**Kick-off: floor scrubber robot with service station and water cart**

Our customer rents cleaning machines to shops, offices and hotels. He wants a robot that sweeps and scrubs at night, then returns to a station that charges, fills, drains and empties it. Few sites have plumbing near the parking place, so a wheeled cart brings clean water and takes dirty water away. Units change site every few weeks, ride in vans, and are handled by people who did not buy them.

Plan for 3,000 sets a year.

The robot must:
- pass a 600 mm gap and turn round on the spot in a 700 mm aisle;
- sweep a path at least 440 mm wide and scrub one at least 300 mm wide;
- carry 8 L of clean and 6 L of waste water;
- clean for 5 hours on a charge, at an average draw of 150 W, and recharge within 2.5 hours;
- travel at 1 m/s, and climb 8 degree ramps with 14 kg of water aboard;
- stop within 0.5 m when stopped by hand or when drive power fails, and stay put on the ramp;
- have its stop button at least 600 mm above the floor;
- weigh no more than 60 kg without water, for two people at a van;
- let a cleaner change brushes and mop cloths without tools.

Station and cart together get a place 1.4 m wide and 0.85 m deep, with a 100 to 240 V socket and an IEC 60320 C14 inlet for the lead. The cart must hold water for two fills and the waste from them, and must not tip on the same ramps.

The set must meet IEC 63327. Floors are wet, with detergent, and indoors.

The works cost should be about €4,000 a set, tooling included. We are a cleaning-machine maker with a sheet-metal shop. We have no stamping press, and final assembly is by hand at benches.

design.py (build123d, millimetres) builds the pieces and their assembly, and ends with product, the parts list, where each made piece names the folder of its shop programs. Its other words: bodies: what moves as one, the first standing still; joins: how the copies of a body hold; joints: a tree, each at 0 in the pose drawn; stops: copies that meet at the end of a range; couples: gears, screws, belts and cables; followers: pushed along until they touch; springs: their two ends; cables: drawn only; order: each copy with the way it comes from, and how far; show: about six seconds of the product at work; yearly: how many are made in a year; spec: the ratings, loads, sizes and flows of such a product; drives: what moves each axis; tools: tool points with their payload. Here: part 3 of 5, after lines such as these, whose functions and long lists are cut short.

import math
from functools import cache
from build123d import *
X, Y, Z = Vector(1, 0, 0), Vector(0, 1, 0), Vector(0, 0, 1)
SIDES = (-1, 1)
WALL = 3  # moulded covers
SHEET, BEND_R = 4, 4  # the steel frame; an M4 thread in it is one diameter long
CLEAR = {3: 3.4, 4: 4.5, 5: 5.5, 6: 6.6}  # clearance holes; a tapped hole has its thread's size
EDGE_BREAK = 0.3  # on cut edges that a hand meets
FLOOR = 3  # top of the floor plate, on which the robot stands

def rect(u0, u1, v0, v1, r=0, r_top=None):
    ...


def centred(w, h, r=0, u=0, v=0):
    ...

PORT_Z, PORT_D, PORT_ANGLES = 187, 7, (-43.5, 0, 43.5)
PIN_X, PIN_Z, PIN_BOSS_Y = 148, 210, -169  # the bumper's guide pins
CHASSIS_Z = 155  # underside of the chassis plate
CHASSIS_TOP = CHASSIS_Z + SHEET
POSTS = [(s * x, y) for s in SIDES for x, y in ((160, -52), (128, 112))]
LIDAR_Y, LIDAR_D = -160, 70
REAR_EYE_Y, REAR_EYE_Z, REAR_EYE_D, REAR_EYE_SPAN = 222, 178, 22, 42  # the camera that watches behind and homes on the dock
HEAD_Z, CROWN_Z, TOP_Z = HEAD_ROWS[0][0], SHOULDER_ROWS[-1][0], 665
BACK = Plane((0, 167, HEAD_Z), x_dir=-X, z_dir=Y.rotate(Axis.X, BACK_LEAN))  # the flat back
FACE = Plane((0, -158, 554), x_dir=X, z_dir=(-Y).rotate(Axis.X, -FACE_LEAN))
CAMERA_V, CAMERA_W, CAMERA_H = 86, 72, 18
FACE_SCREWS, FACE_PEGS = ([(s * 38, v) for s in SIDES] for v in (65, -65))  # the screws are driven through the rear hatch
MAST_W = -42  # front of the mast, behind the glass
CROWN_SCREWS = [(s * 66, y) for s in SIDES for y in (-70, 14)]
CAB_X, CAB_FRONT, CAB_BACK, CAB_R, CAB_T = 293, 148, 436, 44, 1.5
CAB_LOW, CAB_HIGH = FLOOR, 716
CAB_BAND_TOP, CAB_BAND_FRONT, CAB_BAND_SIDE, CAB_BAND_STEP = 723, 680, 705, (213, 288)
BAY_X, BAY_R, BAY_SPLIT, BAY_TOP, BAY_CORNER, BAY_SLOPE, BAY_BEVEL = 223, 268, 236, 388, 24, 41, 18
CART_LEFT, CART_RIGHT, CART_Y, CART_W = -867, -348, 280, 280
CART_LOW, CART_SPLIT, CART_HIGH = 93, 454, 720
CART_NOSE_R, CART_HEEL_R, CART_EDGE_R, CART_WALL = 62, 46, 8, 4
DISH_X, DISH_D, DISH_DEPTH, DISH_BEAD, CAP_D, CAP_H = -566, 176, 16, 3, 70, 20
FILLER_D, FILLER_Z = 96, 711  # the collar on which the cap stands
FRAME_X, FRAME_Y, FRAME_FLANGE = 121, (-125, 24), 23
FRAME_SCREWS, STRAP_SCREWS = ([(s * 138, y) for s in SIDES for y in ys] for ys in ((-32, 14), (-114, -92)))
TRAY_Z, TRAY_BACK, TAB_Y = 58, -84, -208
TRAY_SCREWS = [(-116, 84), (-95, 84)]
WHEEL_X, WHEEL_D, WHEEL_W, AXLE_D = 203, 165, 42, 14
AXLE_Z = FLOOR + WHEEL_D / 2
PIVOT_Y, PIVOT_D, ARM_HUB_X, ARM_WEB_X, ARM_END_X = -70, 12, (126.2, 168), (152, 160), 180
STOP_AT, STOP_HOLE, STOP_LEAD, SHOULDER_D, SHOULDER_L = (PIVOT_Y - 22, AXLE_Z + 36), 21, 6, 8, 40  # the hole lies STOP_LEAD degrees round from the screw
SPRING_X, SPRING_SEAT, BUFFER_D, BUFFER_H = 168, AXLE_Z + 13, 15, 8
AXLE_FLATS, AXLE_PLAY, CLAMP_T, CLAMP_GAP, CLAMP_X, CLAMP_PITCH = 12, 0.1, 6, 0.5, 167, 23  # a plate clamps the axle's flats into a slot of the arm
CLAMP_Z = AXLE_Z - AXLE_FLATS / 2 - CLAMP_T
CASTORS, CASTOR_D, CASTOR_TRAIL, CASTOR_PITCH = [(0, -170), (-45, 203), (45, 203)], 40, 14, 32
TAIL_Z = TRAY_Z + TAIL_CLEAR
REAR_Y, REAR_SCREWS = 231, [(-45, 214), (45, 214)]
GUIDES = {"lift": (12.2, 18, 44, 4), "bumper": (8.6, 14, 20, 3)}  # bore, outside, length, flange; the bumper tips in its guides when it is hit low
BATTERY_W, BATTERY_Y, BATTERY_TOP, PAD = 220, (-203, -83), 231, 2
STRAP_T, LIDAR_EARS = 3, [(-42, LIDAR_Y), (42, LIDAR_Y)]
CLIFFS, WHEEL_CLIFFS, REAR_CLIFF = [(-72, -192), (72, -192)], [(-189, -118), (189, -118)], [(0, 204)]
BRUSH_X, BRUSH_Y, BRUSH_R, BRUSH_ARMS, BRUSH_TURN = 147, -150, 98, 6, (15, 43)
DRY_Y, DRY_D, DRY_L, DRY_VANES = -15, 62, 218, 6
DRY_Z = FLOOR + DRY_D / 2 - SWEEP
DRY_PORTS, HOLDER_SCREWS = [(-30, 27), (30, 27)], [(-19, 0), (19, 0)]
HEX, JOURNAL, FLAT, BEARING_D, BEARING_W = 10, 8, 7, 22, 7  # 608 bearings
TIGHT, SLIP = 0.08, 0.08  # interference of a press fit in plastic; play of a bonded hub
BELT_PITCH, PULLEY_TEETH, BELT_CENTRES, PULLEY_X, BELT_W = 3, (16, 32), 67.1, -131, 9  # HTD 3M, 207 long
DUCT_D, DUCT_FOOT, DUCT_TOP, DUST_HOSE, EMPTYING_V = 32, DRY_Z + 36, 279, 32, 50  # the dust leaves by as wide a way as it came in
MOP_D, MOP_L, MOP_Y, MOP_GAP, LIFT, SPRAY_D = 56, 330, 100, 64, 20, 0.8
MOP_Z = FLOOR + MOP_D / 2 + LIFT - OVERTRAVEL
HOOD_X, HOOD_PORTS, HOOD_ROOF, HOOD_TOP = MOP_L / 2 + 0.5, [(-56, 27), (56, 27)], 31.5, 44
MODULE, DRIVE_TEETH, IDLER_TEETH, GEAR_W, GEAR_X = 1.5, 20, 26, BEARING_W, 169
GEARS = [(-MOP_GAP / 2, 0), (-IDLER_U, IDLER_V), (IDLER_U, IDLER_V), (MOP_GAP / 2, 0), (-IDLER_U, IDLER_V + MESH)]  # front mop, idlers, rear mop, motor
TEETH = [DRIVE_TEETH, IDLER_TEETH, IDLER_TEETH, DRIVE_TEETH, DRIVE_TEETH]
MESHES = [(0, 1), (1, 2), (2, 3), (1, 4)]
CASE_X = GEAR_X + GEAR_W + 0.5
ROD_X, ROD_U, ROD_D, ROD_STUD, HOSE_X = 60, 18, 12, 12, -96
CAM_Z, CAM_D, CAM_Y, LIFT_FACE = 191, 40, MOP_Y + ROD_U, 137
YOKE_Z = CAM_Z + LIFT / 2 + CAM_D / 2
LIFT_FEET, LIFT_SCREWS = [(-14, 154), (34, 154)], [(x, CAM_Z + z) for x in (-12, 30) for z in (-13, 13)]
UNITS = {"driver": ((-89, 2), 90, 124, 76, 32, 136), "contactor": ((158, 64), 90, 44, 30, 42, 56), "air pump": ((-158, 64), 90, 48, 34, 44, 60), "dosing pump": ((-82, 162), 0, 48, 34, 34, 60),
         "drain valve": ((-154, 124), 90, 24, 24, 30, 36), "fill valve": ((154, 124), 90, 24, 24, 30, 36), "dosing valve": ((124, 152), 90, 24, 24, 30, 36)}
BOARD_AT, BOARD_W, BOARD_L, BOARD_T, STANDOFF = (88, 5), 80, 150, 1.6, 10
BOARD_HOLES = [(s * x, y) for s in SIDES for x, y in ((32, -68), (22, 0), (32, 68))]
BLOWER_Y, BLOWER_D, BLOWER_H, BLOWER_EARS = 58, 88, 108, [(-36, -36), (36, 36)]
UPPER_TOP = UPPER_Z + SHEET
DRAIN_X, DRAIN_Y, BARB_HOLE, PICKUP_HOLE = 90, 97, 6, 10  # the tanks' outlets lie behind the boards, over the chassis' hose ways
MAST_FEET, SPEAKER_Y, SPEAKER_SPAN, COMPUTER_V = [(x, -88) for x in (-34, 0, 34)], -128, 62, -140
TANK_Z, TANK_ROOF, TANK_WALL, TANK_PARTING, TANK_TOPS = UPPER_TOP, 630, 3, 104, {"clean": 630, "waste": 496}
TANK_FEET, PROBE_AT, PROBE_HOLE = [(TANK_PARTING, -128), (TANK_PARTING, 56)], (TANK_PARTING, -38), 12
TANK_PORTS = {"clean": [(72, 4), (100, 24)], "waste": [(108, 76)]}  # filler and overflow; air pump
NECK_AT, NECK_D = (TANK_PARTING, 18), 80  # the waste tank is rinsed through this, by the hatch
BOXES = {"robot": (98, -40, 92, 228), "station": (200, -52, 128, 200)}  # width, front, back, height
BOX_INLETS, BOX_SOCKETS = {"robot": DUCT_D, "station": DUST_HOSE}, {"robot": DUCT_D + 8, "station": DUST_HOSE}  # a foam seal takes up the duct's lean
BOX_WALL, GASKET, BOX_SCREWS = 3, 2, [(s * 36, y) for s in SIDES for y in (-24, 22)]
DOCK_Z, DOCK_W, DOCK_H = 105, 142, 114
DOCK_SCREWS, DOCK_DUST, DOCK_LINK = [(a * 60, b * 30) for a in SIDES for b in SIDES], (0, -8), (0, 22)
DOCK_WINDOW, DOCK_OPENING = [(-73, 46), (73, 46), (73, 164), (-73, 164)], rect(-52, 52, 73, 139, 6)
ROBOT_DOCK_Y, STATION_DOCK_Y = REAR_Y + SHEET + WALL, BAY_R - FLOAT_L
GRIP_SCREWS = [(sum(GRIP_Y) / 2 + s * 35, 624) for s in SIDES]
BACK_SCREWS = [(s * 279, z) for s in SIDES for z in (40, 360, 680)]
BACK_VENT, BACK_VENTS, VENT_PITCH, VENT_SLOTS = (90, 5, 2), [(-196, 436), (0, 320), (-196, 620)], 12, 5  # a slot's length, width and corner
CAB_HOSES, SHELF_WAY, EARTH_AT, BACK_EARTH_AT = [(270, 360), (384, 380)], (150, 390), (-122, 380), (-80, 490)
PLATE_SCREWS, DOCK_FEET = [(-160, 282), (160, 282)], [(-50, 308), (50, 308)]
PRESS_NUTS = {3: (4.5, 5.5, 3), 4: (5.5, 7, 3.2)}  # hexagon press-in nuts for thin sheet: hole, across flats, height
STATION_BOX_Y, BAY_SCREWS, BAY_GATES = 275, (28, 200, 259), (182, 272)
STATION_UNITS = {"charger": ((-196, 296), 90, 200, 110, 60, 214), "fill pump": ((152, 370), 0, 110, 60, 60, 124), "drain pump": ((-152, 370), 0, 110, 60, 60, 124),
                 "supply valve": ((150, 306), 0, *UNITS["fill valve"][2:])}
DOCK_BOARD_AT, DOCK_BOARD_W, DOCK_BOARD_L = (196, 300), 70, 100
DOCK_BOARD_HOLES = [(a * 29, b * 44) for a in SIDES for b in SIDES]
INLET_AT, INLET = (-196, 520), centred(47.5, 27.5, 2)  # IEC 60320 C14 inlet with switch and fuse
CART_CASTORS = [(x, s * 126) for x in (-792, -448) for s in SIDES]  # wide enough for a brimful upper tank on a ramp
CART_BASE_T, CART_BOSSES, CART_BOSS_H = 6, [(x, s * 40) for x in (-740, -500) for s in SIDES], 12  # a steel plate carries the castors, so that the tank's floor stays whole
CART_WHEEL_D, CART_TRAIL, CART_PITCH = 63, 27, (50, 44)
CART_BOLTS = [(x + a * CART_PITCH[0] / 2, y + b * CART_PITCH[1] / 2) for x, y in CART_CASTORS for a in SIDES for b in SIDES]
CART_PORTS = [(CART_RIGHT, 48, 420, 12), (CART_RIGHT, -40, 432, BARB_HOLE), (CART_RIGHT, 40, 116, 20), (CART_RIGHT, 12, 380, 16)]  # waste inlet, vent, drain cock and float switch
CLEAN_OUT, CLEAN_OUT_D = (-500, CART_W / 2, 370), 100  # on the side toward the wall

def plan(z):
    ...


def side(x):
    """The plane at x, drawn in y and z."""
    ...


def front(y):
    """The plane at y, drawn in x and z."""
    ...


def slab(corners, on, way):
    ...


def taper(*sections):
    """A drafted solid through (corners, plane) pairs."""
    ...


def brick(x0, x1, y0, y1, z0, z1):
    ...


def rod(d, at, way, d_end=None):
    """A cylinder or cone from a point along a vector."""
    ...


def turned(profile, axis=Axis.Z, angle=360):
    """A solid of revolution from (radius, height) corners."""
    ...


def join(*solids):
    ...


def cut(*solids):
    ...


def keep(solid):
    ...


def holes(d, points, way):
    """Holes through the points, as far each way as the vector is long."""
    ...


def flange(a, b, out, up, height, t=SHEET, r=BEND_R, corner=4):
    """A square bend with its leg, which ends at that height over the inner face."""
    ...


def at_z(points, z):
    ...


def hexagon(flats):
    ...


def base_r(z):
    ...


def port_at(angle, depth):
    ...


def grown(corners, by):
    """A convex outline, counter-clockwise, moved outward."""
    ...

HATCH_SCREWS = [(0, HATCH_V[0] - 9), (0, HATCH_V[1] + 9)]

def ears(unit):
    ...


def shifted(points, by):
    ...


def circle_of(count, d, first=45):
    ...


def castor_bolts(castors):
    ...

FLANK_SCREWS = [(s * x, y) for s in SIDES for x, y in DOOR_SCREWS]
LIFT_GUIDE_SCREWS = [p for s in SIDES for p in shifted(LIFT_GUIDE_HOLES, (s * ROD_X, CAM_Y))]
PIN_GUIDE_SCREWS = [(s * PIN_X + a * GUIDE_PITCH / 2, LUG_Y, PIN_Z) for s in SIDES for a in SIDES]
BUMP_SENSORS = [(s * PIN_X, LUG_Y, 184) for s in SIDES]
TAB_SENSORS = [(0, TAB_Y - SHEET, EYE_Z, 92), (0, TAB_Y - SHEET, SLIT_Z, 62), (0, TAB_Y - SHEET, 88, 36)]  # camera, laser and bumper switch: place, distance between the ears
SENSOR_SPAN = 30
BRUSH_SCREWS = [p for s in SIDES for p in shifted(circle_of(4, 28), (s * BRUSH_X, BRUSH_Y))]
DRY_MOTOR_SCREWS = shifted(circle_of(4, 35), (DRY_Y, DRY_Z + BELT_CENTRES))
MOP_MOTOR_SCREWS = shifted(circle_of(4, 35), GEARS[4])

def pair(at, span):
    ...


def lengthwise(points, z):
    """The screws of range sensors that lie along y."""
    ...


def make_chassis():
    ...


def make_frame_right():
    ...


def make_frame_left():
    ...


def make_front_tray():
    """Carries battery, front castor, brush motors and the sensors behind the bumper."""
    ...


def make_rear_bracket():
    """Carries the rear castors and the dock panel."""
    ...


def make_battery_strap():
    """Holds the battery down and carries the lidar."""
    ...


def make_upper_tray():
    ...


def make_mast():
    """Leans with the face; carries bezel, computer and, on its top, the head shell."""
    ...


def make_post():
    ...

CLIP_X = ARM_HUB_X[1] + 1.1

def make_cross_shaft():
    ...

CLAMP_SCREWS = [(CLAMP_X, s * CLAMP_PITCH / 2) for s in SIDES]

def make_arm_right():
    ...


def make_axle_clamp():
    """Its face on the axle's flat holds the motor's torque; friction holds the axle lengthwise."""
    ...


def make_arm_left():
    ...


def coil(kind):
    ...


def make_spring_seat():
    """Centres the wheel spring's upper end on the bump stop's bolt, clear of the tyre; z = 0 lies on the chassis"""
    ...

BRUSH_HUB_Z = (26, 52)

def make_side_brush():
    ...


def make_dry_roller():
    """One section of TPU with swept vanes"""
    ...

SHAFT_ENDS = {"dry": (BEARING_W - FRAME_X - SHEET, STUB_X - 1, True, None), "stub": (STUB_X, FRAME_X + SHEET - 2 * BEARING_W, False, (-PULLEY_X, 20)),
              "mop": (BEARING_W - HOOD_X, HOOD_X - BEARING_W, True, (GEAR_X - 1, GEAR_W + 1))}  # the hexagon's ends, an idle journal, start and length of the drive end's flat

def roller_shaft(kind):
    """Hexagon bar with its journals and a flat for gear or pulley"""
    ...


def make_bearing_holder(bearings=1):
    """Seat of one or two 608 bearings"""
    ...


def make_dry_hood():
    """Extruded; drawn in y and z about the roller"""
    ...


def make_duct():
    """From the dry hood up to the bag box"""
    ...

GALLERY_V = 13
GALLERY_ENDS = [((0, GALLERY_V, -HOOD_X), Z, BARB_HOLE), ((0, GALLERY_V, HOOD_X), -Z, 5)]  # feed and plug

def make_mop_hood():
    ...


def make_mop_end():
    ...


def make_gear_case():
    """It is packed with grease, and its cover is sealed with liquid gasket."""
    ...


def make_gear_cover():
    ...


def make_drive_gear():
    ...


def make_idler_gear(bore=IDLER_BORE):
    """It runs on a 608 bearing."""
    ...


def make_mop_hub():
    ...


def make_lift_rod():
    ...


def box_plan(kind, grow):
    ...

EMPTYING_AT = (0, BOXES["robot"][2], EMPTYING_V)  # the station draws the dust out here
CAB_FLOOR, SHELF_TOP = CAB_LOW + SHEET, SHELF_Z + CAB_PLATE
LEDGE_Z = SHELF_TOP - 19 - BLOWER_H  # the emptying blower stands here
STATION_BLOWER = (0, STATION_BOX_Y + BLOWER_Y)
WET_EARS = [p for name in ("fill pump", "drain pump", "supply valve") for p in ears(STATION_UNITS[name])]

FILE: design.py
def cabinet_back_blank():
    on = front(CAB_BACK - CAB_T)
    with BuildPart() as back:
        join(slab(rect(-CAB_X + 4, CAB_X - 4, CAB_LOW, CAB_BAND_SIDE, 3), on, Y * CAB_T))
        cut(slab(shifted(INLET, INLET_AT), on, Y * CAB_T))
        cut(*[slab(centred(*BACK_VENT, x, z + VENT_PITCH * k), on, Y * CAB_T) for x, z in BACK_VENTS for k in range(VENT_SLOTS)])
        holes(CLEAR[3], [(x, CAB_BACK, z) for x, z in BACK_SCREWS], Y * 3)
        holes(CLEAR[4], [(BACK_EARTH_AT[0], CAB_BACK, BACK_EARTH_AT[1])], Y * 3)
    return back.part


def handled_edges(face):
    """Of the back's outer face: its outline and its vents."""
    return [face.outer_wire(), *[w for w in face.inner_wires() if w.bounding_box().size.X > BACK_VENT[0] - 1]]


def make_cabinet_back():
    with BuildPart() as back:
        add(cabinet_back_blank())
        chamfer([e for wire in handled_edges(back.faces().sort_by(Axis.Y)[-1]) for e in wire.edges()], EDGE_BREAK)
    return back.part


def make_dock_bracket():
    """Backs the bay, and carries the dock panel and the emptying blower."""
    y, low, high = BAY_R + WALL + SHEET, CAB_FLOOR + SHEET + BEND_R, LEDGE_Z - SHEET - BEND_R
    with BuildPart() as bracket:
        join(brick(-80, 80, y - SHEET, y, low, high))
        flange((-80, y, low), (80, y, low), -Z, Y, 44)
        flange((-80, y, high), (80, y, high), Z, Y, 108)
        cut(slab(DOCK_OPENING, front(y), -Y * SHEET))
        holes(4, [(u, y, DOCK_Z + v) for u, v in DOCK_SCREWS] + [(0, y, z) for z in BAY_SCREWS], Y * 5)
        holes(9, [(0, y, z) for z in BAY_GATES], Y * 4)  # clear the liners' gate scars
        holes(CLEAR[4], at_z(DOCK_FEET, CAB_FLOOR), Z * 5)
        holes(4, at_z(shifted(BLOWER_EARS, STATION_BLOWER), LEDGE_Z), Z * 5)
    return bracket.part


def cap_body(inset):
    r, top = CAP_D / 2 - inset, CAP_H - inset
    return turned([(0, 0), (r, 0), (r - 0.6, top, 5 - inset), (0, top)]) + slab([(-12 + inset, 0), (12 - inset, 0), (11 - inset, top - 2, 8 - inset), (-11 + inset, top - 2, 8 - inset)], side(0), X * (54 + inset))


def cap_draft():
    return rod(108, (0, 0, 0), Z * CAP_H, 105.6)  # the mould shuts on the spout's mouth at over 3 degrees


def make_cart_cap():
    """Lies in the filler and carries the suction lance; the hose and the level switch's lead leave under its spout."""
    with BuildPart() as cap:
        add(cap_body(0))
        cut(cap_body(2.5))
        keep(cap_draft())
        join(turned([(21.2, CAP_H - 2), (21.7, -6), (23.2, -6), (23.7, -4), (23.8, 0), (24.2, CAP_H - 2)]))
        cut(slab([(-9, -7), (9, -7), (8.5, CAP_H - 5.5, 6), (-8.5, CAP_H - 5.5, 6)], side(15), X * 12))
    return cap.part


# Bought parts

def solid_of(*bodies, less=()):
    with BuildPart() as part:
        join(*bodies)
        if less:
            cut(*less)
    return part.part


SCREW_HEADS = {"ISO4762 M5": (5, 8.5, 5, 4), "ISO4762 M6": (6, 10, 6, 5), "ISO7380 M4": (4, 7.6, 2.2, 2.5), "ISO7380 M6": (6, 10.5, 3.3, 4), "ISO7045 M3": (3, 5.6, 2.4, 1.6), "ISO10642 M3": (3, 6.72, 1.86, 2), "ISO10642 M4": (4, 8.96, 2.48, 2.5),
               "ISO10642 M6": (6, 13.44, 3.72, 4), "TAPPING 4.2": (4.2, 8, 3.5, 2), "ISO4026 M4": (4, 4, 0, 2), "ISO4017 M6": (6, 10, 4, 0)}  # thread, head, its height, key


@cache
def make_screw(name):
    family, length = name.split("x")
    (d, head, high, key), length = SCREW_HEADS[family], float(length)
    tip = [(0, -length), (0.4, -length), (d / 2, 0.8 * d - length)] if "TAPPING" in name else [(0, -length), (0.38 * d, -length), (d / 2, 0.12 * d - length)]
    if "4017" in name:
        return solid_of(turned([*tip, (d / 2, 0), (0, 0)]), slab(hexagon(head), plan(0), Z * high))
    if "10642" in name:
        crown, high = [(d / 2, -high), (head / 2, 0)], 0
    elif "4026" in name:
        crown = [(d / 2, 0)]
    else:
        crown = [(d / 2, 0), (head / 2, 0), *([(head / 2, high - 0.5), (head / 2 - 0.5, high)] if "4762" in name else [(head / 2, 0.25 * high), (0.42 * head, 0.65 * high), (0.26 * head, high)])]
    return solid_of(turned([*tip, *crown, (0, high)]), less=[slab(hexagon(key), plan(high), -Z * 0.4 * d)])


def ring(bore, outside, z0, z1):
    return turned([(bore / 2, z0), (outside / 2, z0), (outside / 2, z1), (bore / 2, z1)])


def make_nut(d, flats, high):
    return solid_of(slab(hexagon(flats), plan(0), Z * high), less=[rod(d, (0, 0, 0), Z * high)])


def make_press_nut(size):
    """Its collar goes into the sheet, whose face is at z = 0."""
    hole, flats, high = PRESS_NUTS[size]
    return solid_of(make_nut(size, flats, high), ring(size, hole + TIGHT, -1.4, 0))


def make_shoulder_screw():
    """ISO 7379, 8 x 40, M6; the shoulder starts at z = 0."""
    r = SHOULDER_D / 2
    return solid_of(turned([(0, -11), (3, -11), (3, 0), (r, 0), (r, SHOULDER_L), (6.5, SHOULDER_L), (6.5, SHOULDER_L + 5.5), (0, SHOULDER_L + 5.5)]), less=[slab(hexagon(4), plan(SHOULDER_L + 5.5), -Z * 3)])


def make_standoff():
    return solid_of(slab(hexagon(5.5), plan(0), Z * STANDOFF), rod(3, (0, 0, 0), -Z * 6), less=[rod(3, (0, 0, STANDOFF), -Z * 7)])


def make_e_clip():
    return solid_of(ring(10, 20, 0, 1.2), less=[brick(-4.2, 4.2, 0, 11, 0, 2)])


def make_hub_stator():
    """Axle, stator and brake of the hub motor; z = 0 is the middle of the tyre."""
    start = ARM_WEB_X[0] - WHEEL_X
    return solid_of(rod(AXLE_D, (0, 0, start), Z * (16 - start)), rod(124, (0, 0, -13), Z * 26), less=[brick(-7, 7, s * AXLE_FLATS / 2, s * 8, start, ARM_END_X - WHEEL_X) for s in SIDES])


def make_hub_rotor():
    r, w, bore = WHEEL_D / 2, WHEEL_W / 2, AXLE_D / 2 + 0.04
    return solid_of(turned([(0, 16.2), (bore, 16.2), (bore, 13.2), (62.4, 13.2), (62.4, -13.2), (bore, -13.2), (bore, -w), (18, -w), (22, -18), (64, -18), (66, -w), (r, -w, 6), (r, w, 6), (66, w), (64, 18), (22, 18), (18, w), (0, w)]))


MOTORS = {"brush": (36, 88, 22, 8, 24, 28), "dry": (42, 76, 22, 6, 29, 35), "mop": (42, 118, 25, 8, 10, 35)}  # can, length, pilot, shaft, its length, screw circle


def make_motor(kind):
    """Its face is at z = 0, the shaft points along z."""
    d, length, pilot, shaft, _, circle = MOTORS[kind]
    can = turned([(0, -length), (d / 2 - 3, -length), (d / 2 - 1, 3 - length), (d / 2 - 1, -0.45 * length), (d / 2, -0.45 * length), (d / 2, 0), (pilot / 2, 0), (pilot / 2, 2), (0, 2)])
    return solid_of(can, less=[*[rod(3, (*p, 0), -Z * 7) for p in circle_of(4, circle)], *shaft_room(shaft)])


def shaft_room(d):
    return rod(d + 0.08, (0, 0, 3), -Z * 23.1), rod(d + 6, (0, 0, -5.9), -Z * 8.2)


def make_motor_shaft(d, length):
    return solid_of(rod(d, (0, 0, -20), Z * (20 + length)), rod(d + 5, (0, 0, -6), -Z * 8), less=[brick(-d, d, d / 2 - 1 + 0.5 * (d < 8), d, 3.5, length)])


def make_brush_shaft():
    d, length = MOTORS["brush"][3:5]
    return solid_of(make_motor_shaft(d, length), less=[rod(3, (0, 0, length), -Z * 9)])


def make_lift_motor():
    return solid_of(slab(rect(-18, 40, -20, 20, 4), plan(0), -Z * 35), rod(31, (40, 3, -18), X * 57), less=[*[rod(4, (x, z - CAM_Z, 0), -Z * 8) for x, z in LIFT_SCREWS], *shaft_room(JOURNAL)])


def pulley_r(teeth):
    return teeth * BELT_PITCH / 2 / math.pi - 0.38


def make_pulley(teeth, bore):
    r = pulley_r(teeth)
    body = turned([(bore / 2, 0), (0.4 * r + 3.5, 0), (0.4 * r + 3.5, 7.5), (r + 2.3, 7.5), (r + 2.3, 8.7), (r, 8.7), (r, 19), (r + 2.3, 19), (r + 2.3, 20.2), (bore / 2, 20.2)])
    return solid_of(body, less=[rod(4, (0, 0, 3.75), Y * 14), *[rod(1.9, (*p, 8.7), Z * 10.3) for p in circle_of(teeth, 2 * r - 0.6)]])


def make_belt():
    """Drawn without its teeth"""
    small, large = (pulley_r(n) for n in PULLEY_TEETH)
    lean = math.asin((large - small) / BELT_CENTRES)

    def loop(grow):
        at = lambda r, v, s: (s * (r + grow) * math.cos(lean), v + (r + grow) * math.sin(lean))
        a, b, c, d = at(large, 0, 1), at(small, BELT_CENTRES, 1), at(small, BELT_CENTRES, -1), at(large, 0, -1)
        edges = [Edge.make_line(a, b), Edge.make_three_point_arc(b, (0, BELT_CENTRES + small + grow), c), Edge.make_line(c, d), Edge.make_three_point_arc(d, (0, -large - grow), a)]
        return Solid.extrude(Face(Wire(edges)).moved(Pos(0, 0, 13.85 - BELT_W / 2)), Z * BELT_W)
    return solid_of(loop(1.2), less=[loop(0)])


def make_castor_plate(pitch, bolt, race):
    """Its top is at z = 0."""
    return solid_of(slab(centred(pitch[0] + 3 * bolt, pitch[1] + 3 * bolt, 4), plan(0), -Z * 3), turned([(0, -3), (race, -3), (race, -6.5), (4, -6.5), (4, -9.7), (7, -9.7), (7, -11.5), (0, -11.5)]),
                    less=[rod(CLEAR[bolt], (a * pitch[0] / 2, b * pitch[1] / 2, 0), -Z * 3) for a in SIDES for b in SIDES])


def castor_legs(wheel, width, height, trail, leg):
    """Two cheeks of that outline, and the axle bolt with its washers."""
    axle, y = wheel / 2 - height, width / 2 + 0.5
    ends = [body for s in SIDES for body in (rod(0.28 * wheel, (-trail, s * (y + 2), axle), Y * s * wheel / 30), slab(shifted(hexagon(wheel / 6), (-trail, axle)), front(s * (y + 2)), Y * s * wheel / 11))]
    return [slab(leg, front(y), Y * 2), slab(leg, front(-y), -Y * 2), rod(6, (-trail, -y, axle), Y * 2 * y), *ends]


def make_castor_fork(wheel, width, height, trail, race, pedal=False):
    half, axle = width / 2 + 2.5, wheel / 2 - height
    bodies = [rod(2 * race, (0, 0, -6.6), -Z * 3), brick(-race - trail * 0.6, race - 12 * pedal, -half, half, -9.6, -6.6)]
    leg = [(race, -9.5), (-race - trail * 0.6, -9.5), (-trail - 8, axle - 7, 6), (-trail + 9, axle - 7, 6)]
    if pedal:  # a deep-drawn horn, with the brake's pedal and shoe riveted between its cheeks
        leg = [(6, -9.5), (-72, -9.5), (-72, -24, 4), (-trail - 16, -36, 8), (-trail - 10, axle - 11, 8), (-trail + 12, axle - 11, 10), (6, -54)]
        bodies.append(ring(2 * half - 4, 2 * half, -54, -9.5).moved(Pos(6, 0)) & brick(6, 30, -half, half, -60, 0))
        bodies.append(slab([(-30, -6.6), (-70, -7, 20), (-106, -27), (-104, -31), (-76, -22), (-84, -38), (-76, -40), (-62, -30), (-66, -50), (-61, -51), (-54, -22), (-30, -14)], front(1 - half), Y * (2 * half - 2)))
        bodies += [rod(6, (x, s * half, z), Y * s * 1.5, 4) for s in SIDES for x, z in ((-66, -16), (-42, -19))]
    return solid_of(*bodies, *castor_legs(wheel, width, height, trail, leg), less=[rod(8.08, (0, 0, 0), -Z * 10)])


def make_fixed_fork():
    height, y = CART_LOW - CART_BASE_T, 14.5
    axle = CART_WHEEL_D / 2 - height
    leg = [(32, -3), (-32, -3), (-14, axle - 11, 10), (14, axle - 11, 10)]
    ribs = [taper((rect(-13, 13, axle + 9, -3), front(s * y)), (rect(-9, 9, axle + 12, -3), front(s * (y + 2.5)))) for s in SIDES]
    return solid_of(slab(centred(CART_PITCH[0] + 18, CART_PITCH[1] + 18, 4), plan(0), -Z * 3), *castor_legs(CART_WHEEL_D, 24, height, 0, leg), *ribs,
                    less=[rod(CLEAR[6], (a * CART_PITCH[0] / 2, b * CART_PITCH[1] / 2, 0), -Z * 3) for a in SIDES for b in SIDES])


def make_castor_wheel(d, width):
    r, w = d / 2, width / 2
    return solid_of(turned([(3.04, -w - 0.3), (7, -w - 0.3), (8, 2 - w), (0.72 * r, 2 - w), (0.76 * r, -w), (r, -w, 4), (r, w, 4), (0.76 * r, w), (0.72 * r, w - 2), (8, w - 2), (7, w + 0.3), (3.04, w + 0.3)]))


def make_unit(length, width, height, span, bolt=4, nipples=0):
    """A cased unit that stands on z = 0 with an ear at each end; pumps and valves have hose nipples."""
    body = [slab(centred(length, width, min(4, width / 4)), plan(0), Z * height), slab(centred(span + 9, min(width, 12), 3), plan(0), Z * 3)]
    body += [rod(8, (s * length / 4, 0, height), Z * 10) for s in SIDES[:nipples]]
    bore = [rod(5, (s * length / 4, 0, height + 10), -Z * 18) for s in SIDES[:nipples]] + [rod(5, (-length / 4, 0, height - 8), X * length / 2)] * bool(nipples)
    return solid_of(*body, less=[*[rod(CLEAR[bolt], (s * span / 2, 0, 0), Z * 3) for s in SIDES], *bore])

def make_finned_unit(length, width, height, span, bolt=4):
    return solid_of(make_unit(length, width, height, span, bolt), less=[brick(-length / 2, length / 2, v - 2, v + 2, height - 8, height) for v in range(-int(width // 16) * 8 + 8, int(width // 16) * 8, 8)])


def make_switch_case():
    return solid_of(make_unit(26, 16, 24, TAB_SENSORS[2][3], 3), less=[rod(8.1, (0, 0, 8), Z * 17), rod(12.1, (0, 0, 8), Z * 8)])


def make_switch_plunger():
    """The bumper's inner face leans on it."""
    _, y, z, _ = TAB_SENSORS[2]
    tip = base_r(z) - WALL - 1 + y
    return solid_of(turned([(0, 14), (6, 14), (6, 16), (4, 16), (4, tip - 2), (1, tip - 0.02), (0, tip - 0.02)]))


def lenses(places, z, d):
    return [ring(d - 2, d, z - 0.6, z).moved(Pos(u, 0)) for u in places]


def make_depth_camera():
    return solid_of(slab(centred(80, 32, 14), plan(0), Z * 21), slab(centred(101, 12, 3), plan(0), Z * 3), less=[*lenses((-24, -8, 8, 24), 21, 11), *[rod(CLEAR[3], p, Z * 3) for p in pair((0, 0, 0), TAB_SENSORS[0][3])]])


def make_face_camera():
    panes = [brick(u - 0.4, u + 0.4, -9, 9, 2.4, 3) for u in (-28, -10, 10, 28)]
    return solid_of(slab(centred(CAMERA_W + 8, 15, 2), plan(0), -Z * 14), slab(centred(CAMERA_W - 0.6, CAMERA_H - 2.6, 3), plan(0), Z * 3), less=panes)


def make_lidar_base():
    return solid_of(turned([(0, 0), (LIDAR_D / 2, 0), (LIDAR_D / 2, 18), (5, 18), (5, 24), (9, 24), (9, 28), (0, 28)]), slab(centred(93, 12, 3), plan(0), Z * 3), less=[rod(CLEAR[3], (x, 0, 0), Z * 3) for x, _ in LIDAR_EARS])


def make_lidar_head():
    return solid_of(turned([(5.04, 18.2), (31, 18.2), (30, 41, 3), (0, 41), (0, 28.2), (9.2, 28.2), (9.2, 23.8), (5.04, 23.8)]), less=[rod(10, (s * 9, -32, 30), Y * 6) for s in SIDES])


def make_blower():
    r = BLOWER_D / 2
    body = turned([(0, 0), (30, 0), (30, 56), (r, 60), (r, 94, 6), (26, BLOWER_H - 5), (26, BLOWER_H), (18, BLOWER_H), (18, 80), (0, 80)])
    return solid_of(body, slab(centred(114, 14, 5), plan(0), Z * 3).rotate(Axis.Z, 45), less=[*[rod(CLEAR[4], (*p, 0), Z * 3) for p in BLOWER_EARS], *[rod(12, (0, 0, 84), Vector(*p)) for p in circle_of(4, BLOWER_D + 2)]])


def make_bag(kind):
    """Its collar sits on the box's stand pipe, and its inlet rises over the dust. The robot's bag has a second collar against the emptying port."""
    top, d = BOXES[kind][3] - 10, BOX_INLETS[kind] + 0.6
    sack = slab(box_plan(kind, -7), plan(26), Z * (top - 26)) - slab(box_plan(kind, -8), plan(27), Z * (top - 28))
    port = [Vector(EMPTYING_AT) - Y * 8] * (kind == "robot")
    return solid_of(sack, rod(d + 7.4, (0, DRY_Y, 14), Z * 12), rod(d + 2, (0, DRY_Y, 26), Z * (top - 70)), *[rod(DUST_HOSE + 12, p, Y * 3.3) for p in port],
                    less=[rod(d, (0, DRY_Y, 14), Z * (top - 50)), *[rod(DUST_HOSE, p - Y, Y * 5) for p in port]])


def make_gasket(kind):
    return solid_of(slab(box_plan(kind, 0.6), plan(0), Z * GASKET), less=[slab(box_plan(kind, 0.6 - BOX_WALL), plan(0), Z * GASKET)])


def make_filter():
    return solid_of(slab(centred(80, 54, 6), plan(0), Z * 22), less=[brick(u - 1.5, u + 1.5, -23, 23, 4, 22) for u in range(-32, 33, 8)])


def make_barb(length=4, stem=BARB_HOLE):
    r = stem / 2
    return solid_of(turned([(r - 1, -length), (r + TIGHT / 2, -length), (r + TIGHT / 2, 0), (r + 3, 0), (r + 3, 2), (r + 0.4, 2), (r + 0.4, 8), (r + 1, 8), (r, 13), (r - 1, 13)]))


def make_elbow(length=4, stem=BARB_HOLE):
    r = stem / 2
    return solid_of(turned([(0, -length), (r, -length), (r, 0), (6, 0), (6, 2), (4.5, 2), (4.5, 12), (0, 12)]), rod(7.4, (0, 0, 7), X * 18), less=[rod(4, (0, 0, -length), Z * (length + 9)), rod(3.8, (0, 0, 7), X * 18)])


def make_level_probe(length):
    return solid_of(turned([(0, -length), (4, -length), (4, -6), (PROBE_HOLE / 2, -4), (PROBE_HOLE / 2, 0), (8, 0), (8, 8), (0, 8)]))


def make_tank_neck():
    """The strainer hangs on its ledge, under the lid."""
    r = NECK_D / 2
    return solid_of(turned([(r - 5, -4), (r, -4), (r, 0), (r + 4, 0), (r + 4, 2), (r + 1, 2), (r + 1, 12), (r - 2, 12), (r - 2, -1), (r - 5, -1)]))


def make_strainer():
    """Its mesh is drawn as slots"""
    r = NECK_D / 2 - 5.5
    basket = turned([(0, -60), (r - 3, -60), (r, -1), (r + 3, -1), (r + 3, 1), (r - 1, 1), (r - 4, -59), (0, -59)])
    return solid_of(basket, less=[brick(-r, r, -2, 2, -56, -8).rotate(Axis.Z, a) for a in range(0, 180, 30)])


def make_tank_lid():
    """It is pushed into the neck, and the vacuum holds it; the dirty water comes in by its elbow."""
    r = NECK_D / 2 - 2 + TIGHT
    lid = turned([(0, 12), (r - 3, 12), (r - 3, 4), (r, 4), (r, 12), (r + 6, 12), (r + 6, 15), (7, 15), (7, 30), (0, 30)])
    return solid_of(lid, rod(11, (0, 0, 23), X * 26), less=[rod(8, (0, 0, 12), Z * 15), rod(8, (0, 0, 23), X * 26)])


def make_flap_valve():
    """The flap hangs by its top, and the station's suction swings it out into the bellows."""
    r = DUST_HOSE / 2
    return solid_of(turned([(0, -9), (r, -9), (r, -1), (r - 1, -1), (r - 1, -7.8), (0, -7.8)]), less=[ring(2 * r - 3, 2 * r - 2.2, -10, 0) & brick(-r, r, -r, r - 3, -10, 0)])


def make_mount(d, high, stud, tapped=0):
    """A buffer or spacer that stands on z = 0, with an M4 stud under it."""
    return solid_of(rod(d, (0, 0, 0), Z * high), rod(4, (0, 0, 0), -Z * stud), less=[rod(4, (0, 0, high), -Z * tapped)] if tapped else [])


def make_thumb_screw(length=6):
    """DIN 464, M3."""
    return solid_of(turned([(0, -length), (1.5, -length), (1.5, 0), (3, 0), (3, 5), (6, 5), (6, 7.5), (0, 7.5)]))


def make_rear_camera():
    reach = base_r(REAR_EYE_Z) - WALL - 1.5 - REAR_EYE_Y
    return solid_of(make_unit(30, 16, 30, REAR_EYE_SPAN, 3), rod(REAR_EYE_D - 2, (0, 0, REAR_EYE_Z - CHASSIS_TOP), Y * reach))


def make_clean_out():
    """Weld-in ring with its screw cap; the cap has a bar in its well. One piece"""
    r = CLEAN_OUT_D / 2
    return solid_of(turned([(0, -12), (r - 6, -12), (r - 6, -4), (r, -4), (r, 0), (r + 10, 0), (r + 10, 4), (r + 2, 8), (r - 9, 8), (r - 9, -9), (0, -9)]), brick(8 - r, r - 8, -3, 3, -9, 8))


def make_coupling():
    """Weld-in socket with its elbow plug, whose nipple points down. One piece"""
    r = CART_PORTS[0][3] / 2
    return solid_of(turned([(0, -4), (r, -4), (r, 0), (11, 0), (11, 18), (7, 18), (7, 34), (0, 34)]), rod(8, (0, 0, 27), -Y * 22), less=[rod(8, (0, 0, -4), Z * 36), rod(6, (0, 0, 27), -Y * 22)])


def make_port_elbow():
    """Its stem goes along z into the back of a dock port; the nipple points along y."""
    body = turned([(0, -27), (6, -27), (6, -2), (7.5, -2), (7.5, 0), (5 + TIGHT / 2, 0), (5 + TIGHT / 2, 7), (4.5, 8), (0, 8)])
    return solid_of(body, rod(7.4, (0, 0, -21), Y * 18), less=[rod(6, (0, 0, -24), Z * 33), rod(5, (0, 0, -21), Y * 18)])


def make_drain_cock():
    r = CART_PORTS[2][3] / 2
    return solid_of(turned([(r - 2, -4), (r, -4), (r, 0), (14, 0), (14, 18), (r, 18), (r, 30), (r - 2, 30)]), brick(-3, 3, 12, 30, 6, 14))


def make_lance():
    """Hangs from the cap's ceiling to the floor of the clean water tank; the float is its level switch."""
    foot = CART_SPLIT + CART_WALL + 6 - FILLER_Z
    stem = turned([(0, CAP_H - 2.5), (10, CAP_H - 2.5), (10, 2), (6, 2), (6, foot + 44), (12, foot + 44, 4), (12, foot + 22, 4), (6, foot + 22), (6, foot), (0, foot)])
    return solid_of(stem, rod(8, (0, -3, 8), X * 50), less=[rod(7, (0, 0, foot), Z * (11 - foot)), rod(5, (0, -3, 8), X * 50)])


def make_grommet(hole, sheet):
    r = hole / 2
    return solid_of(turned([(r - 2, -2.5), (r, -2.5), (r + 1.2, 0), (r + 0.1, 0), (r + 0.1, sheet), (r + 1.2, sheet), (r, sheet + 2.5), (r - 2, sheet + 2.5)]))


def make_earth_lug():
    return solid_of(ring(4.3, 9, 0, 0.8), brick(-2.5, 2.5, 3, 10, 0, 0.8), rod(4.5, (0, 9, 2.25), Y * 9))


def make_button(head, neck, high):
    """A panel switch; its flange lies on z = 0."""
    return solid_of(turned([(0, -26), (neck / 2, -26), (neck / 2, 0), (head / 2, 0), (head / 2, high, min(2, high / 2)), (0, high)]))


def make_wall_sensor(z, window):
    """A sensor that fills a flank's window from behind."""
    return solid_of(slab(grown(window, TIGHT / 2), side(base_r(z) - 9), X * 8), brick(base_r(z) - 14, base_r(z) - WALL - 1.3, window[0][0] - 4, window[1][0] + 4, z - 14, z + 14))


# Places

def stand(at, way=Z, x=None, turn=0):
    return Plane(Vector(at), x_dir=x, z_dir=way).location * Rot(0, 0, turn)


def across(at, s=1, turn=0):
    """The piece's z points to the side s, its y up."""
    return stand(at, X * s, Y * s, turn)


def on_face(u, v, w):
    return FACE.from_local_coords((u, v, w))


def on_mop(x, u, v):
    return (x, MOP_Y + u, MOP_Z + v)


def unit_at(unit, z):
    return stand((*unit[0], z), Z, X, unit[1])


def sonar_at(angle):
    x, r = port_at(angle, 0).X, base_r(PORT_Z) - WALL - 0.2
    at = Vector(x, -math.sqrt(r * r - x * x), PORT_Z)
    return stand(at, Vector(-at.X, -at.Y, 0).normalized())


GEAR_TURNS = [0] * len(GEARS)  # each tooth stands in a gap of the gear before
for before, gear in MESHES:
    line = math.degrees(math.atan2(GEARS[gear][1] - GEARS[before][1], GEARS[gear][0] - GEARS[before][0]))
    GEAR_TURNS[gear] = (line + 180 - (180 - (line - GEAR_TURNS[before]) * TEETH[before]) / TEETH[gear]) % (360 / TEETH[gear])
MOPS, IDLERS = (0, 3), (1, 2)


def on_gear(k, x):
    return across(on_mop(x, *GEARS[k]), 1, GEAR_TURNS[k])


CART = Pos(0, CART_Y, 0)
CASTOR_HIGH, CART_HIGH_CASTOR = TRAY_Z - FLOOR, CART_LOW - CART_BASE_T
CASTOR_TOPS = at_z(CASTORS[:1], TRAY_Z) + at_z(CASTORS[1:], TAIL_Z)
CASTOR_PLACES = [stand(p, Z, -Y) for p in CASTOR_TOPS]
CART_PLACES = [CART * Pos(x, y, CART_HIGH_CASTOR) for x, y in CART_CASTORS]
CASTOR_AXLES = [(x, y + CASTOR_TRAIL, z - CASTOR_HIGH + CASTOR_D / 2) for x, y, z in CASTOR_TOPS]
CART_AXLES = [(x - CART_TRAIL * (k < 2), CART_Y + y, CART_WHEEL_D / 2) for k, (x, y) in enumerate(CART_CASTORS)]
DRY_AT, DRY_MOTOR_AT = (0, DRY_Y, DRY_Z), (-FRAME_X, DRY_Y, DRY_Z + BELT_CENTRES)
PULLEYS = [(PULLEY_X, *DRY_MOTOR_AT[1:]), (PULLEY_X, *DRY_AT[1:])]
BEARINGS = [*[across((s * -SHAFT_ENDS["dry"][0], DRY_Y, DRY_Z), s) for s in SIDES], *[across(on_mop(s * SHAFT_ENDS["mop"][1], *GEARS[k]), s) for k in MOPS for s in SIDES],
            across((-SHAFT_ENDS["stub"][1], DRY_Y, DRY_Z), -1), *[across(on_mop(GEAR_X, *GEARS[k])) for k in IDLERS]]
ROBOT_DOCK, STATION_DOCK = stand((0, ROBOT_DOCK_Y, DOCK_Z), Y, -X), stand((0, STATION_DOCK_Y, DOCK_Z), -Y, X)
BOX_AT, STATION_BOX_AT = Pos(0, 0, UPPER_TOP), Pos(0, STATION_BOX_Y, SHELF_TOP)
BUTTON_Z = TOP_Z - 0.6
TANKS = ((1, TANK_TOPS["clean"]), (-1, TANK_TOPS["waste"]))
OUTER_X = FRAME_X + SHEET
LIFT_GUIDE_Z = CHASSIS_Z - GUIDES["lift"][3]
BACK_EARTH = Vector(BACK_EARTH_AT[0], CAB_BACK - CAB_T, BACK_EARTH_AT[1])
CAP_AT = CART * Pos(DISH_X, 0, FILLER_Z)
INWARD = Vector(-0.6, 0.8)  # from the clean tank's roof toward the corner in which its hoses rise
ELBOWS = [stand((*p, TANK_TOPS["clean"]), Z, INWARD) for p in TANK_PORTS["clean"]]
TRAP_AT = stand((-TANK_PORTS["waste"][0][0], TANK_PORTS["waste"][0][1], TANK_TOPS["waste"]), Z, (0.9, 0.4, 0))
WASTE_NECK = stand((-NECK_AT[0], NECK_AT[1], TANK_TOPS["waste"]), Z, (0.6, 0.8, 0))
SPRAY_FEED = stand(on_mop(-HOOD_X - 3, 0, GALLERY_V), -X, Z)
NAMES = {-1: "left", 1: "right"}

M3, M3_LONG, M3_FLAT_SHORT, M3_FLAT = "ISO7045 M3x6", "ISO7045 M3x8", "ISO10642 M3x6", "ISO10642 M3x8"
M4, M4_LONG, M4_FLAT, GRUB, TAPPING = "ISO7380 M4x8", "ISO7380 M4x12", "ISO10642 M4x25", "ISO4026 M4x5", "TAPPING 4.2x19"
M5, M5_LONG, M6, M6_FLAT, M6_LOW, M6_LOW_SHORT, BUMP_SCREW = "ISO4762 M5x10", "ISO4762 M5x16", "ISO4762 M6x12", "ISO10642 M6x20", "ISO7380 M6x12", "ISO7380 M6x8", "ISO4017 M6x60"

# Every machine screw in the robot has a thread-locking patch.
# What it fastens: screw, body, the way its head looks, places of the heads
SCREWS = {
    "frames": (M4, "robot", Z, at_z(FRAME_SCREWS, CHASSIS_TOP)),
    "rear bracket": (M4, "robot", Z, at_z(REAR_SCREWS, CHASSIS_TOP)),
    "strap": (M4_LONG, "robot", Z, at_z(STRAP_SCREWS, CHASSIS_TOP + STRAP_T)),
    "post feet": (M6, "robot", -Z, at_z(POSTS, CHASSIS_Z)),
    "post heads": (M6_FLAT, "robot", Z, at_z(POSTS, UPPER_TOP)),
    "bump stops": (BUMP_SCREW, "robot", Z, [(s * SPRING_X, 0, SPRING_SEAT + BUFFER_H + 60) for s in SIDES]),
    "front castor": (M4, "robot", -Z, at_z(castor_bolts(CASTORS[:1]), TRAY_Z - 3)),
    "rear castors": (M4, "robot", -Z, at_z(castor_bolts(CASTORS[1:]), TAIL_Z - 3)),
    "brush motors": (M3_LONG, "robot", -Z, at_z(BRUSH_SCREWS, TRAY_Z)),
    "cliff sensors": (M3, "robot", -Z, [p for at in at_z(CLIFFS, TRAY_Z - 3) for p in pair(at, SENSOR_SPAN)] + lengthwise(WHEEL_CLIFFS, TRAY_Z - 3)),
    "rear cliff sensor": (M3, "robot", -Z, lengthwise(REAR_CLIFF, TAIL_Z - 3)),
    "rear camera": (M3, "robot", Z, at_z(pair((0, REAR_EYE_Y), REAR_EYE_SPAN), CHASSIS_TOP + 3)),
    "front sensors": (M3, "robot", -Y, [p for x, y, z, span in TAB_SENSORS for p in pair((x, y - 3, z), span)]),
    "bump sensors": (M3, "robot", -Y, [p for x, y, z in BUMP_SENSORS for p in pair((x, y - 3, z), SENSOR_SPAN)]),
    "pin guides": (M3, "robot", -Y, [(x, y - 3, z) for x, y, z in PIN_GUIDE_SCREWS]),
    "lift guides": (M4, "robot", -Z, at_z(LIFT_GUIDE_SCREWS, LIFT_GUIDE_Z)),
    "drive holder": (M3, "robot", -X, [(-OUTER_X - 3, *p) for p in shifted(HOLDER_SCREWS, DRY_AT[1:])]),
    "dry motor": (M3_LONG, "robot", -X, [(-OUTER_X, *p) for p in DRY_MOTOR_SCREWS]),
    "small pulley": (GRUB, "dry motor", Y, [Vector(PULLEYS[0]) + (-3.75, 7.5, 0)]),
    "large pulley": (GRUB, "dry roller", Y, [Vector(PULLEYS[1]) + (-3.75, 8, 0)]),
    "mop motor": (M3_FLAT, "mop module", X, [on_mop(HOOD_X + 3, *p) for p in MOP_MOTOR_SCREWS]),
    "mop end": (M4_LONG, "mop module", -X, [on_mop(-HOOD_X - 3, *p) for p in HOOD_PORTS]),
    "gear cover": (M4_FLAT, "mop module", X, [on_mop(CASE_X + 3, *p) for p in HOOD_PORTS]),
    "yoke": (M5, "mop module", Z, [(s * ROD_X, CAM_Y, YOKE_Z + SHEET) for s in SIDES]),
    "lift bracket": (M4, "robot", Z, at_z(LIFT_FEET, CHASSIS_TOP + SHEET)),
    "lift motor": (M4, "robot", -Y, [(x, LIFT_FACE - SHEET, z) for x, z in LIFT_SCREWS]),
    "units": (M4, "robot", Z, at_z([p for u in UNITS.values() for p in ears(u)] + shifted(BLOWER_EARS, (0, BLOWER_Y)), CHASSIS_TOP + 3)),
    "main board": (M3, "robot", Z, at_z(shifted(BOARD_HOLES, BOARD_AT), CHASSIS_TOP + STANDOFF + BOARD_T)),
    "lidar": (M3, "robot", Z, at_z(LIDAR_EARS, BATTERY_TOP + STRAP_T + 3)),
    "robot dock": (M4, "robot", Y, [(u, ROBOT_DOCK_Y, DOCK_Z + v) for u, v in DOCK_SCREWS]),
    "flanks": (M3_LONG, "robot", -Z, at_z(FLANK_SCREWS, CHASSIS_Z)),
    "mast": (M4, "robot", Z, at_z(MAST_FEET, UPPER_TOP + SHEET)),
    "speaker": (M3, "robot", Z, at_z(pair((0, SPEAKER_Y), SPEAKER_SPAN), UPPER_TOP + SHEET + 3)),
    "computer": (M3, "robot", -FACE.z_dir, [on_face(0, COMPUTER_V + s * 62, MAST_W - SHEET - 3) for s in SIDES]),
    "crown": (M4, "robot", Z, at_z(CROWN_SCREWS, CROWN_Z)),
    "bezel": (TAPPING, "robot", -FACE.z_dir, [on_face(*p, MAST_W - SHEET) for p in FACE_SCREWS]),
    "hatch": (M3, "robot", BACK.z_dir, [BACK.from_local_coords((*p, 2.5)) for p in HATCH_SCREWS]),
    "floor plate": (M3_FLAT_SHORT, "station", -Z, at_z(PLATE_SCREWS, 0)),
    "dock bracket": (M4, "station", Z, at_z(DOCK_FEET, CAB_FLOOR + SHEET)),
    "bay": (M4, "station", -Y, [(0, BAY_R, z) for z in BAY_SCREWS]),
    "station dock": (M4, "station", -Y, [(u, STATION_DOCK_Y, DOCK_Z + v) for u, v in DOCK_SCREWS]),
    "station blower": (M4, "station", Z, at_z(shifted(BLOWER_EARS, STATION_BLOWER), LEDGE_Z + 3)),
    "station pumps": (M4, "station", Z, at_z(WET_EARS[:4], CAB_FLOOR + 3)),
    "supply valve": (M4, "station", Z, at_z(WET_EARS[4:], CAB_FLOOR + 3)),
    "charger": (M4, "station", Z, at_z(ears(STATION_UNITS["charger"]), SHELF_TOP + 3)),
    "earth": (M4, "station", Z, [(*EARTH_AT, SHELF_TOP + 0.8)]),
    "back earth": (M4, "station", Y, [BACK_EARTH + Y * CAB_T]),
    "station box": (M3_LONG, "station", Z, at_z(shifted(BOX_SCREWS, (0, STATION_BOX_Y)), SHELF_TOP + BOX_WALL)),
    "dock board": (M3, "station", Z, at_z(shifted(DOCK_BOARD_HOLES, DOCK_BOARD_AT), SHELF_TOP + STANDOFF + BOARD_T)),
    "back": (M3, "station", Y, [(x, CAB_BACK, z) for x, z in BACK_SCREWS]),
    "cart castors": (M6_LOW_SHORT, "cart", -Z, at_z(shifted(CART_BOLTS[:8], (0, CART_Y)), CART_HIGH_CASTOR - 3)),
    "fixed castors": (M6_LOW_SHORT, "cart", -Z, at_z(shifted(CART_BOLTS[8:], (0, CART_Y)), CART_HIGH_CASTOR - 3)),
    "cart base": (M6_LOW, "cart", -Z, at_z(shifted(CART_BOSSES, (0, CART_Y)), CART_HIGH_CASTOR)),
}
for s, name in NAMES.items():
    SCREWS[f"{name} tray"] = (M4, "robot", X * s, [(s * OUTER_X, *p) for p in TRAY_SCREWS])
    SCREWS[f"{name} hood"] = (M4_LONG, "robot", X * s, [(s * OUTER_X, *p) for p in shifted(DRY_PORTS, DRY_AT[1:])])
    SCREWS[f"{name} axle"] = (M5_LONG, f"{name} arm", -Z, [(s * x, y, CLAMP_Z) for x, y in CLAMP_SCREWS])
    SCREWS[f"{name} grip"] = (TAPPING, "station", X * -s, [(s * (CAB_X - CAB_T), *p) for p in GRIP_SCREWS])


def screws(kind):
    return [stand(p, way) * make_screw(kind) for k, _, way, points in SCREWS.values() if k == kind for p in points]


def screw_piece(kind):
    return "Screw " + kind.replace(".", "_")


def screw_copies(key):
    kind, groups = SCREWS[key][0], list(SCREWS)
    first = sum(len(SCREWS[k][3]) for k in groups[:groups.index(key)] if SCREWS[k][0] == kind)
    return [f"{screw_piece(kind)}-{first + n + 1}" for n in range(len(SCREWS[key][3]))]


def copies(piece, places):
    return [place * piece for place in places]


if __name__ == "__main__":
    assembly = Compound(children=[
        make_chassis(),  # Chassis-1
        make_frame_left(),  # Left frame-1
        make_frame_right(),  # Right frame-1
        make_front_tray(),  # Front tray-1
        make_rear_bracket(),  # Rear bracket-1
        make_battery_strap(),  # Battery strap-1
        *copies(make_post(), [Pos(x, y, CHASSIS_TOP) for x, y in POSTS]),  # Post
        make_upper_tray(),  # Upper tray-1
        make_mast(),  # Mast-1
        across((0, PIVOT_Y, AXLE_Z)) * make_cross_shaft(),  # Cross shaft-1
        make_arm_left(),  # Left arm-1
        make_arm_right(),  # Right arm-1
        *copies(make_axle_clamp(), [Pos(s * CLAMP_X, 0, CLAMP_Z) for s in SIDES]),  # Axle clamp
        *copies(make_mount(BUFFER_D, BUFFER_H, 6), [Pos(s * SPRING_X, 0, SPRING_SEAT) for s in SIDES]),  # Arm buffer
        *copies(solid_of(ring(PIVOT_D, 14, -11, 0), ring(PIVOT_D, 20, 0, 1)), [across((s * x, PIVOT_Y, AXLE_Z), s * way) for s in SIDES for x, way in zip(ARM_HUB_X, SIDES)]),  # Arm bush
        *copies(make_e_clip(), [across((s * (CLIP_X + 0.05), PIVOT_Y, AXLE_Z), s) for s in SIDES]),  # Arm clip
        *copies(coil("wheel"), [Pos(s * SPRING_X, 0, SPRING_SEAT) for s in SIDES]),  # Wheel spring
        *copies(make_spring_seat(), [stand((s * SPRING_X, 0, CHASSIS_Z), -Z, Y) for s in SIDES]),  # Spring seat
        *copies(make_shoulder_screw(), [across((s * OUTER_X, *STOP_AT), s) for s in SIDES] + [stand((s * PIN_X, PIN_BOSS_Y, PIN_Z), Y) for s in SIDES]),  # Shoulder screw
        *copies(make_nut(6, 10, 3.2), [across((s * FRAME_X, *STOP_AT), -s) for s in SIDES] + [Pos(s * SPRING_X, 0, CHASSIS_TOP) for s in SIDES]),  # Lock nut
        *copies(make_hub_stator(), [across((s * WHEEL_X, 0, AXLE_Z), s) for s in SIDES]),  # Hub motor stator
        *copies(make_hub_rotor(), [across((s * WHEEL_X, 0, AXLE_Z), s) for s in SIDES]),  # Hub motor wheel
        *copies(make_castor_plate((CASTOR_PITCH, CASTOR_PITCH), 4, 12), CASTOR_PLACES),  # Castor plate
        *copies(make_castor_fork(CASTOR_D, 18, CASTOR_HIGH, CASTOR_TRAIL, 12), CASTOR_PLACES),  # Castor fork
        *copies(make_castor_wheel(CASTOR_D, 18), [across(p) for p in CASTOR_AXLES]),  # Castor wheel
        *copies(make_motor("brush"), [stand((s * BRUSH_X, BRUSH_Y, TRAY_Z + SHEET), -Z, X) for s in SIDES]),  # Brush motor
        *copies(make_brush_shaft(), [stand((s * BRUSH_X, BRUSH_Y, TRAY_Z + SHEET), -Z, -X, -turn) for s, turn in zip(SIDES, BRUSH_TURN)]),  # Brush motor shaft
        *copies(make_side_brush(), [stand((s * BRUSH_X, BRUSH_Y, 0), Z, X, turn) for s, turn in zip(SIDES, BRUSH_TURN)]),  # Side brush
        *copies(make_thumb_screw(10), [stand((s * BRUSH_X, BRUSH_Y, BRUSH_HUB_Z[1] - 18), -Z) for s in SIDES]),  # Long thumb screw
        across(DRY_AT) * make_dry_hood(),  # Dry hood-1
        solid_of(brick(0.5 - FRAME_X, FRAME_X - 0.5, DRY_Y + 36, DRY_Y + 37.5, FLOOR, FLOOR + 28)),  # Sweep lip-1
        across(DRY_AT, -1, 90) * roller_shaft("dry"),  # Dry shaft-1
        across(DRY_AT, -1, 90) * roller_shaft("stub"),  # Drive stub-1
        across(DRY_AT, -1, 90) * make_dry_roller(),  # Dry roller-1
        across((OUTER_X, DRY_Y, DRY_Z)) * make_bearing_holder(),  # Bearing holder-1
        across((-OUTER_X, DRY_Y, DRY_Z), -1) * make_bearing_holder(2),  # Drive holder-1
        *copies(make_thumb_screw(), [across((OUTER_X + 3, *p)) for p in shifted(HOLDER_SCREWS, DRY_AT[1:])]),  # Thumb screw
        *copies(solid_of(ring(JOURNAL, 12.5, 0, BEARING_W)), BEARINGS),  # Bearing inner
        *copies(solid_of(ring(12.6, BEARING_D, 0, BEARING_W)), BEARINGS),  # Bearing outer
        across(DRY_MOTOR_AT, -1) * make_motor("dry"),  # Dry motor-1
        across(DRY_MOTOR_AT, -1, 90) * make_motor_shaft(*MOTORS["dry"][3:5]),  # Dry motor shaft-1
        across(PULLEYS[0], -1, 90) * make_pulley(PULLEY_TEETH[0], 6),  # Small pulley-1
        across(PULLEYS[1], -1, 90) * make_pulley(PULLEY_TEETH[1], JOURNAL),  # Large pulley-1
        across(PULLEYS[1], -1) * make_belt(),  # Belt-1

        Pos(0, DRY_Y, 0) * make_duct(),  # Duct-1
        across(on_mop(0, 0, 0)) * make_mop_hood(),  # Mop hood-1
        across(on_mop(0, 0, 0)) * stand(*GALLERY_ENDS[1][:2]) * solid_of(rod(5.6, (0, 0, 0), Z * 6)),  # Gallery plug-1
        SPRAY_FEED * make_elbow(10, BARB_HOLE + TIGHT),  # Spray elbow-1
        across(on_mop(0, 0, 0), -1) * make_mop_end(),  # Mop end plate-1
        across(on_mop(0, 0, 0)) * make_gear_case(),  # Gear case-1
        across(on_mop(0, 0, 0)) * make_gear_cover(),  # Gear cover-1
        *copies(roller_shaft("mop"), [on_gear(k, 0) for k in MOPS]),  # Mop shaft
        *copies(make_mop_hub(), [on_gear(k, x) for k in MOPS for x in (-154, 146)]),  # Mop hub
        *copies(solid_of(ring(36, MOP_D, -MOP_L / 2, MOP_L / 2)), [on_gear(k, 0) for k in MOPS]),  # Mop sleeve
        *copies(make_drive_gear(), [on_gear(k, GEAR_X) for k in (*MOPS, 4)]),  # Drive gear
        *copies(make_idler_gear(), [on_gear(k, GEAR_X) for k in IDLERS]),  # Idler gear
        *copies(solid_of(turned([(0, 0), (3.2, 0), (4, 0.8), (4, 13.2), (3.2, 14), (0, 14)])), [across(on_mop(HOOD_X, *GEARS[k])) for k in IDLERS]),  # Idler pin
        across(on_mop(HOOD_X, *GEARS[4])) * make_motor("mop"),  # Mop motor-1
        on_gear(4, HOOD_X) * make_motor_shaft(*MOTORS["mop"][3:5]),  # Mop motor shaft-1
        *copies(make_lift_rod(), [Pos(*on_mop(s * ROD_X, ROD_U, HOOD_TOP)) for s in SIDES]),  # Lift rod
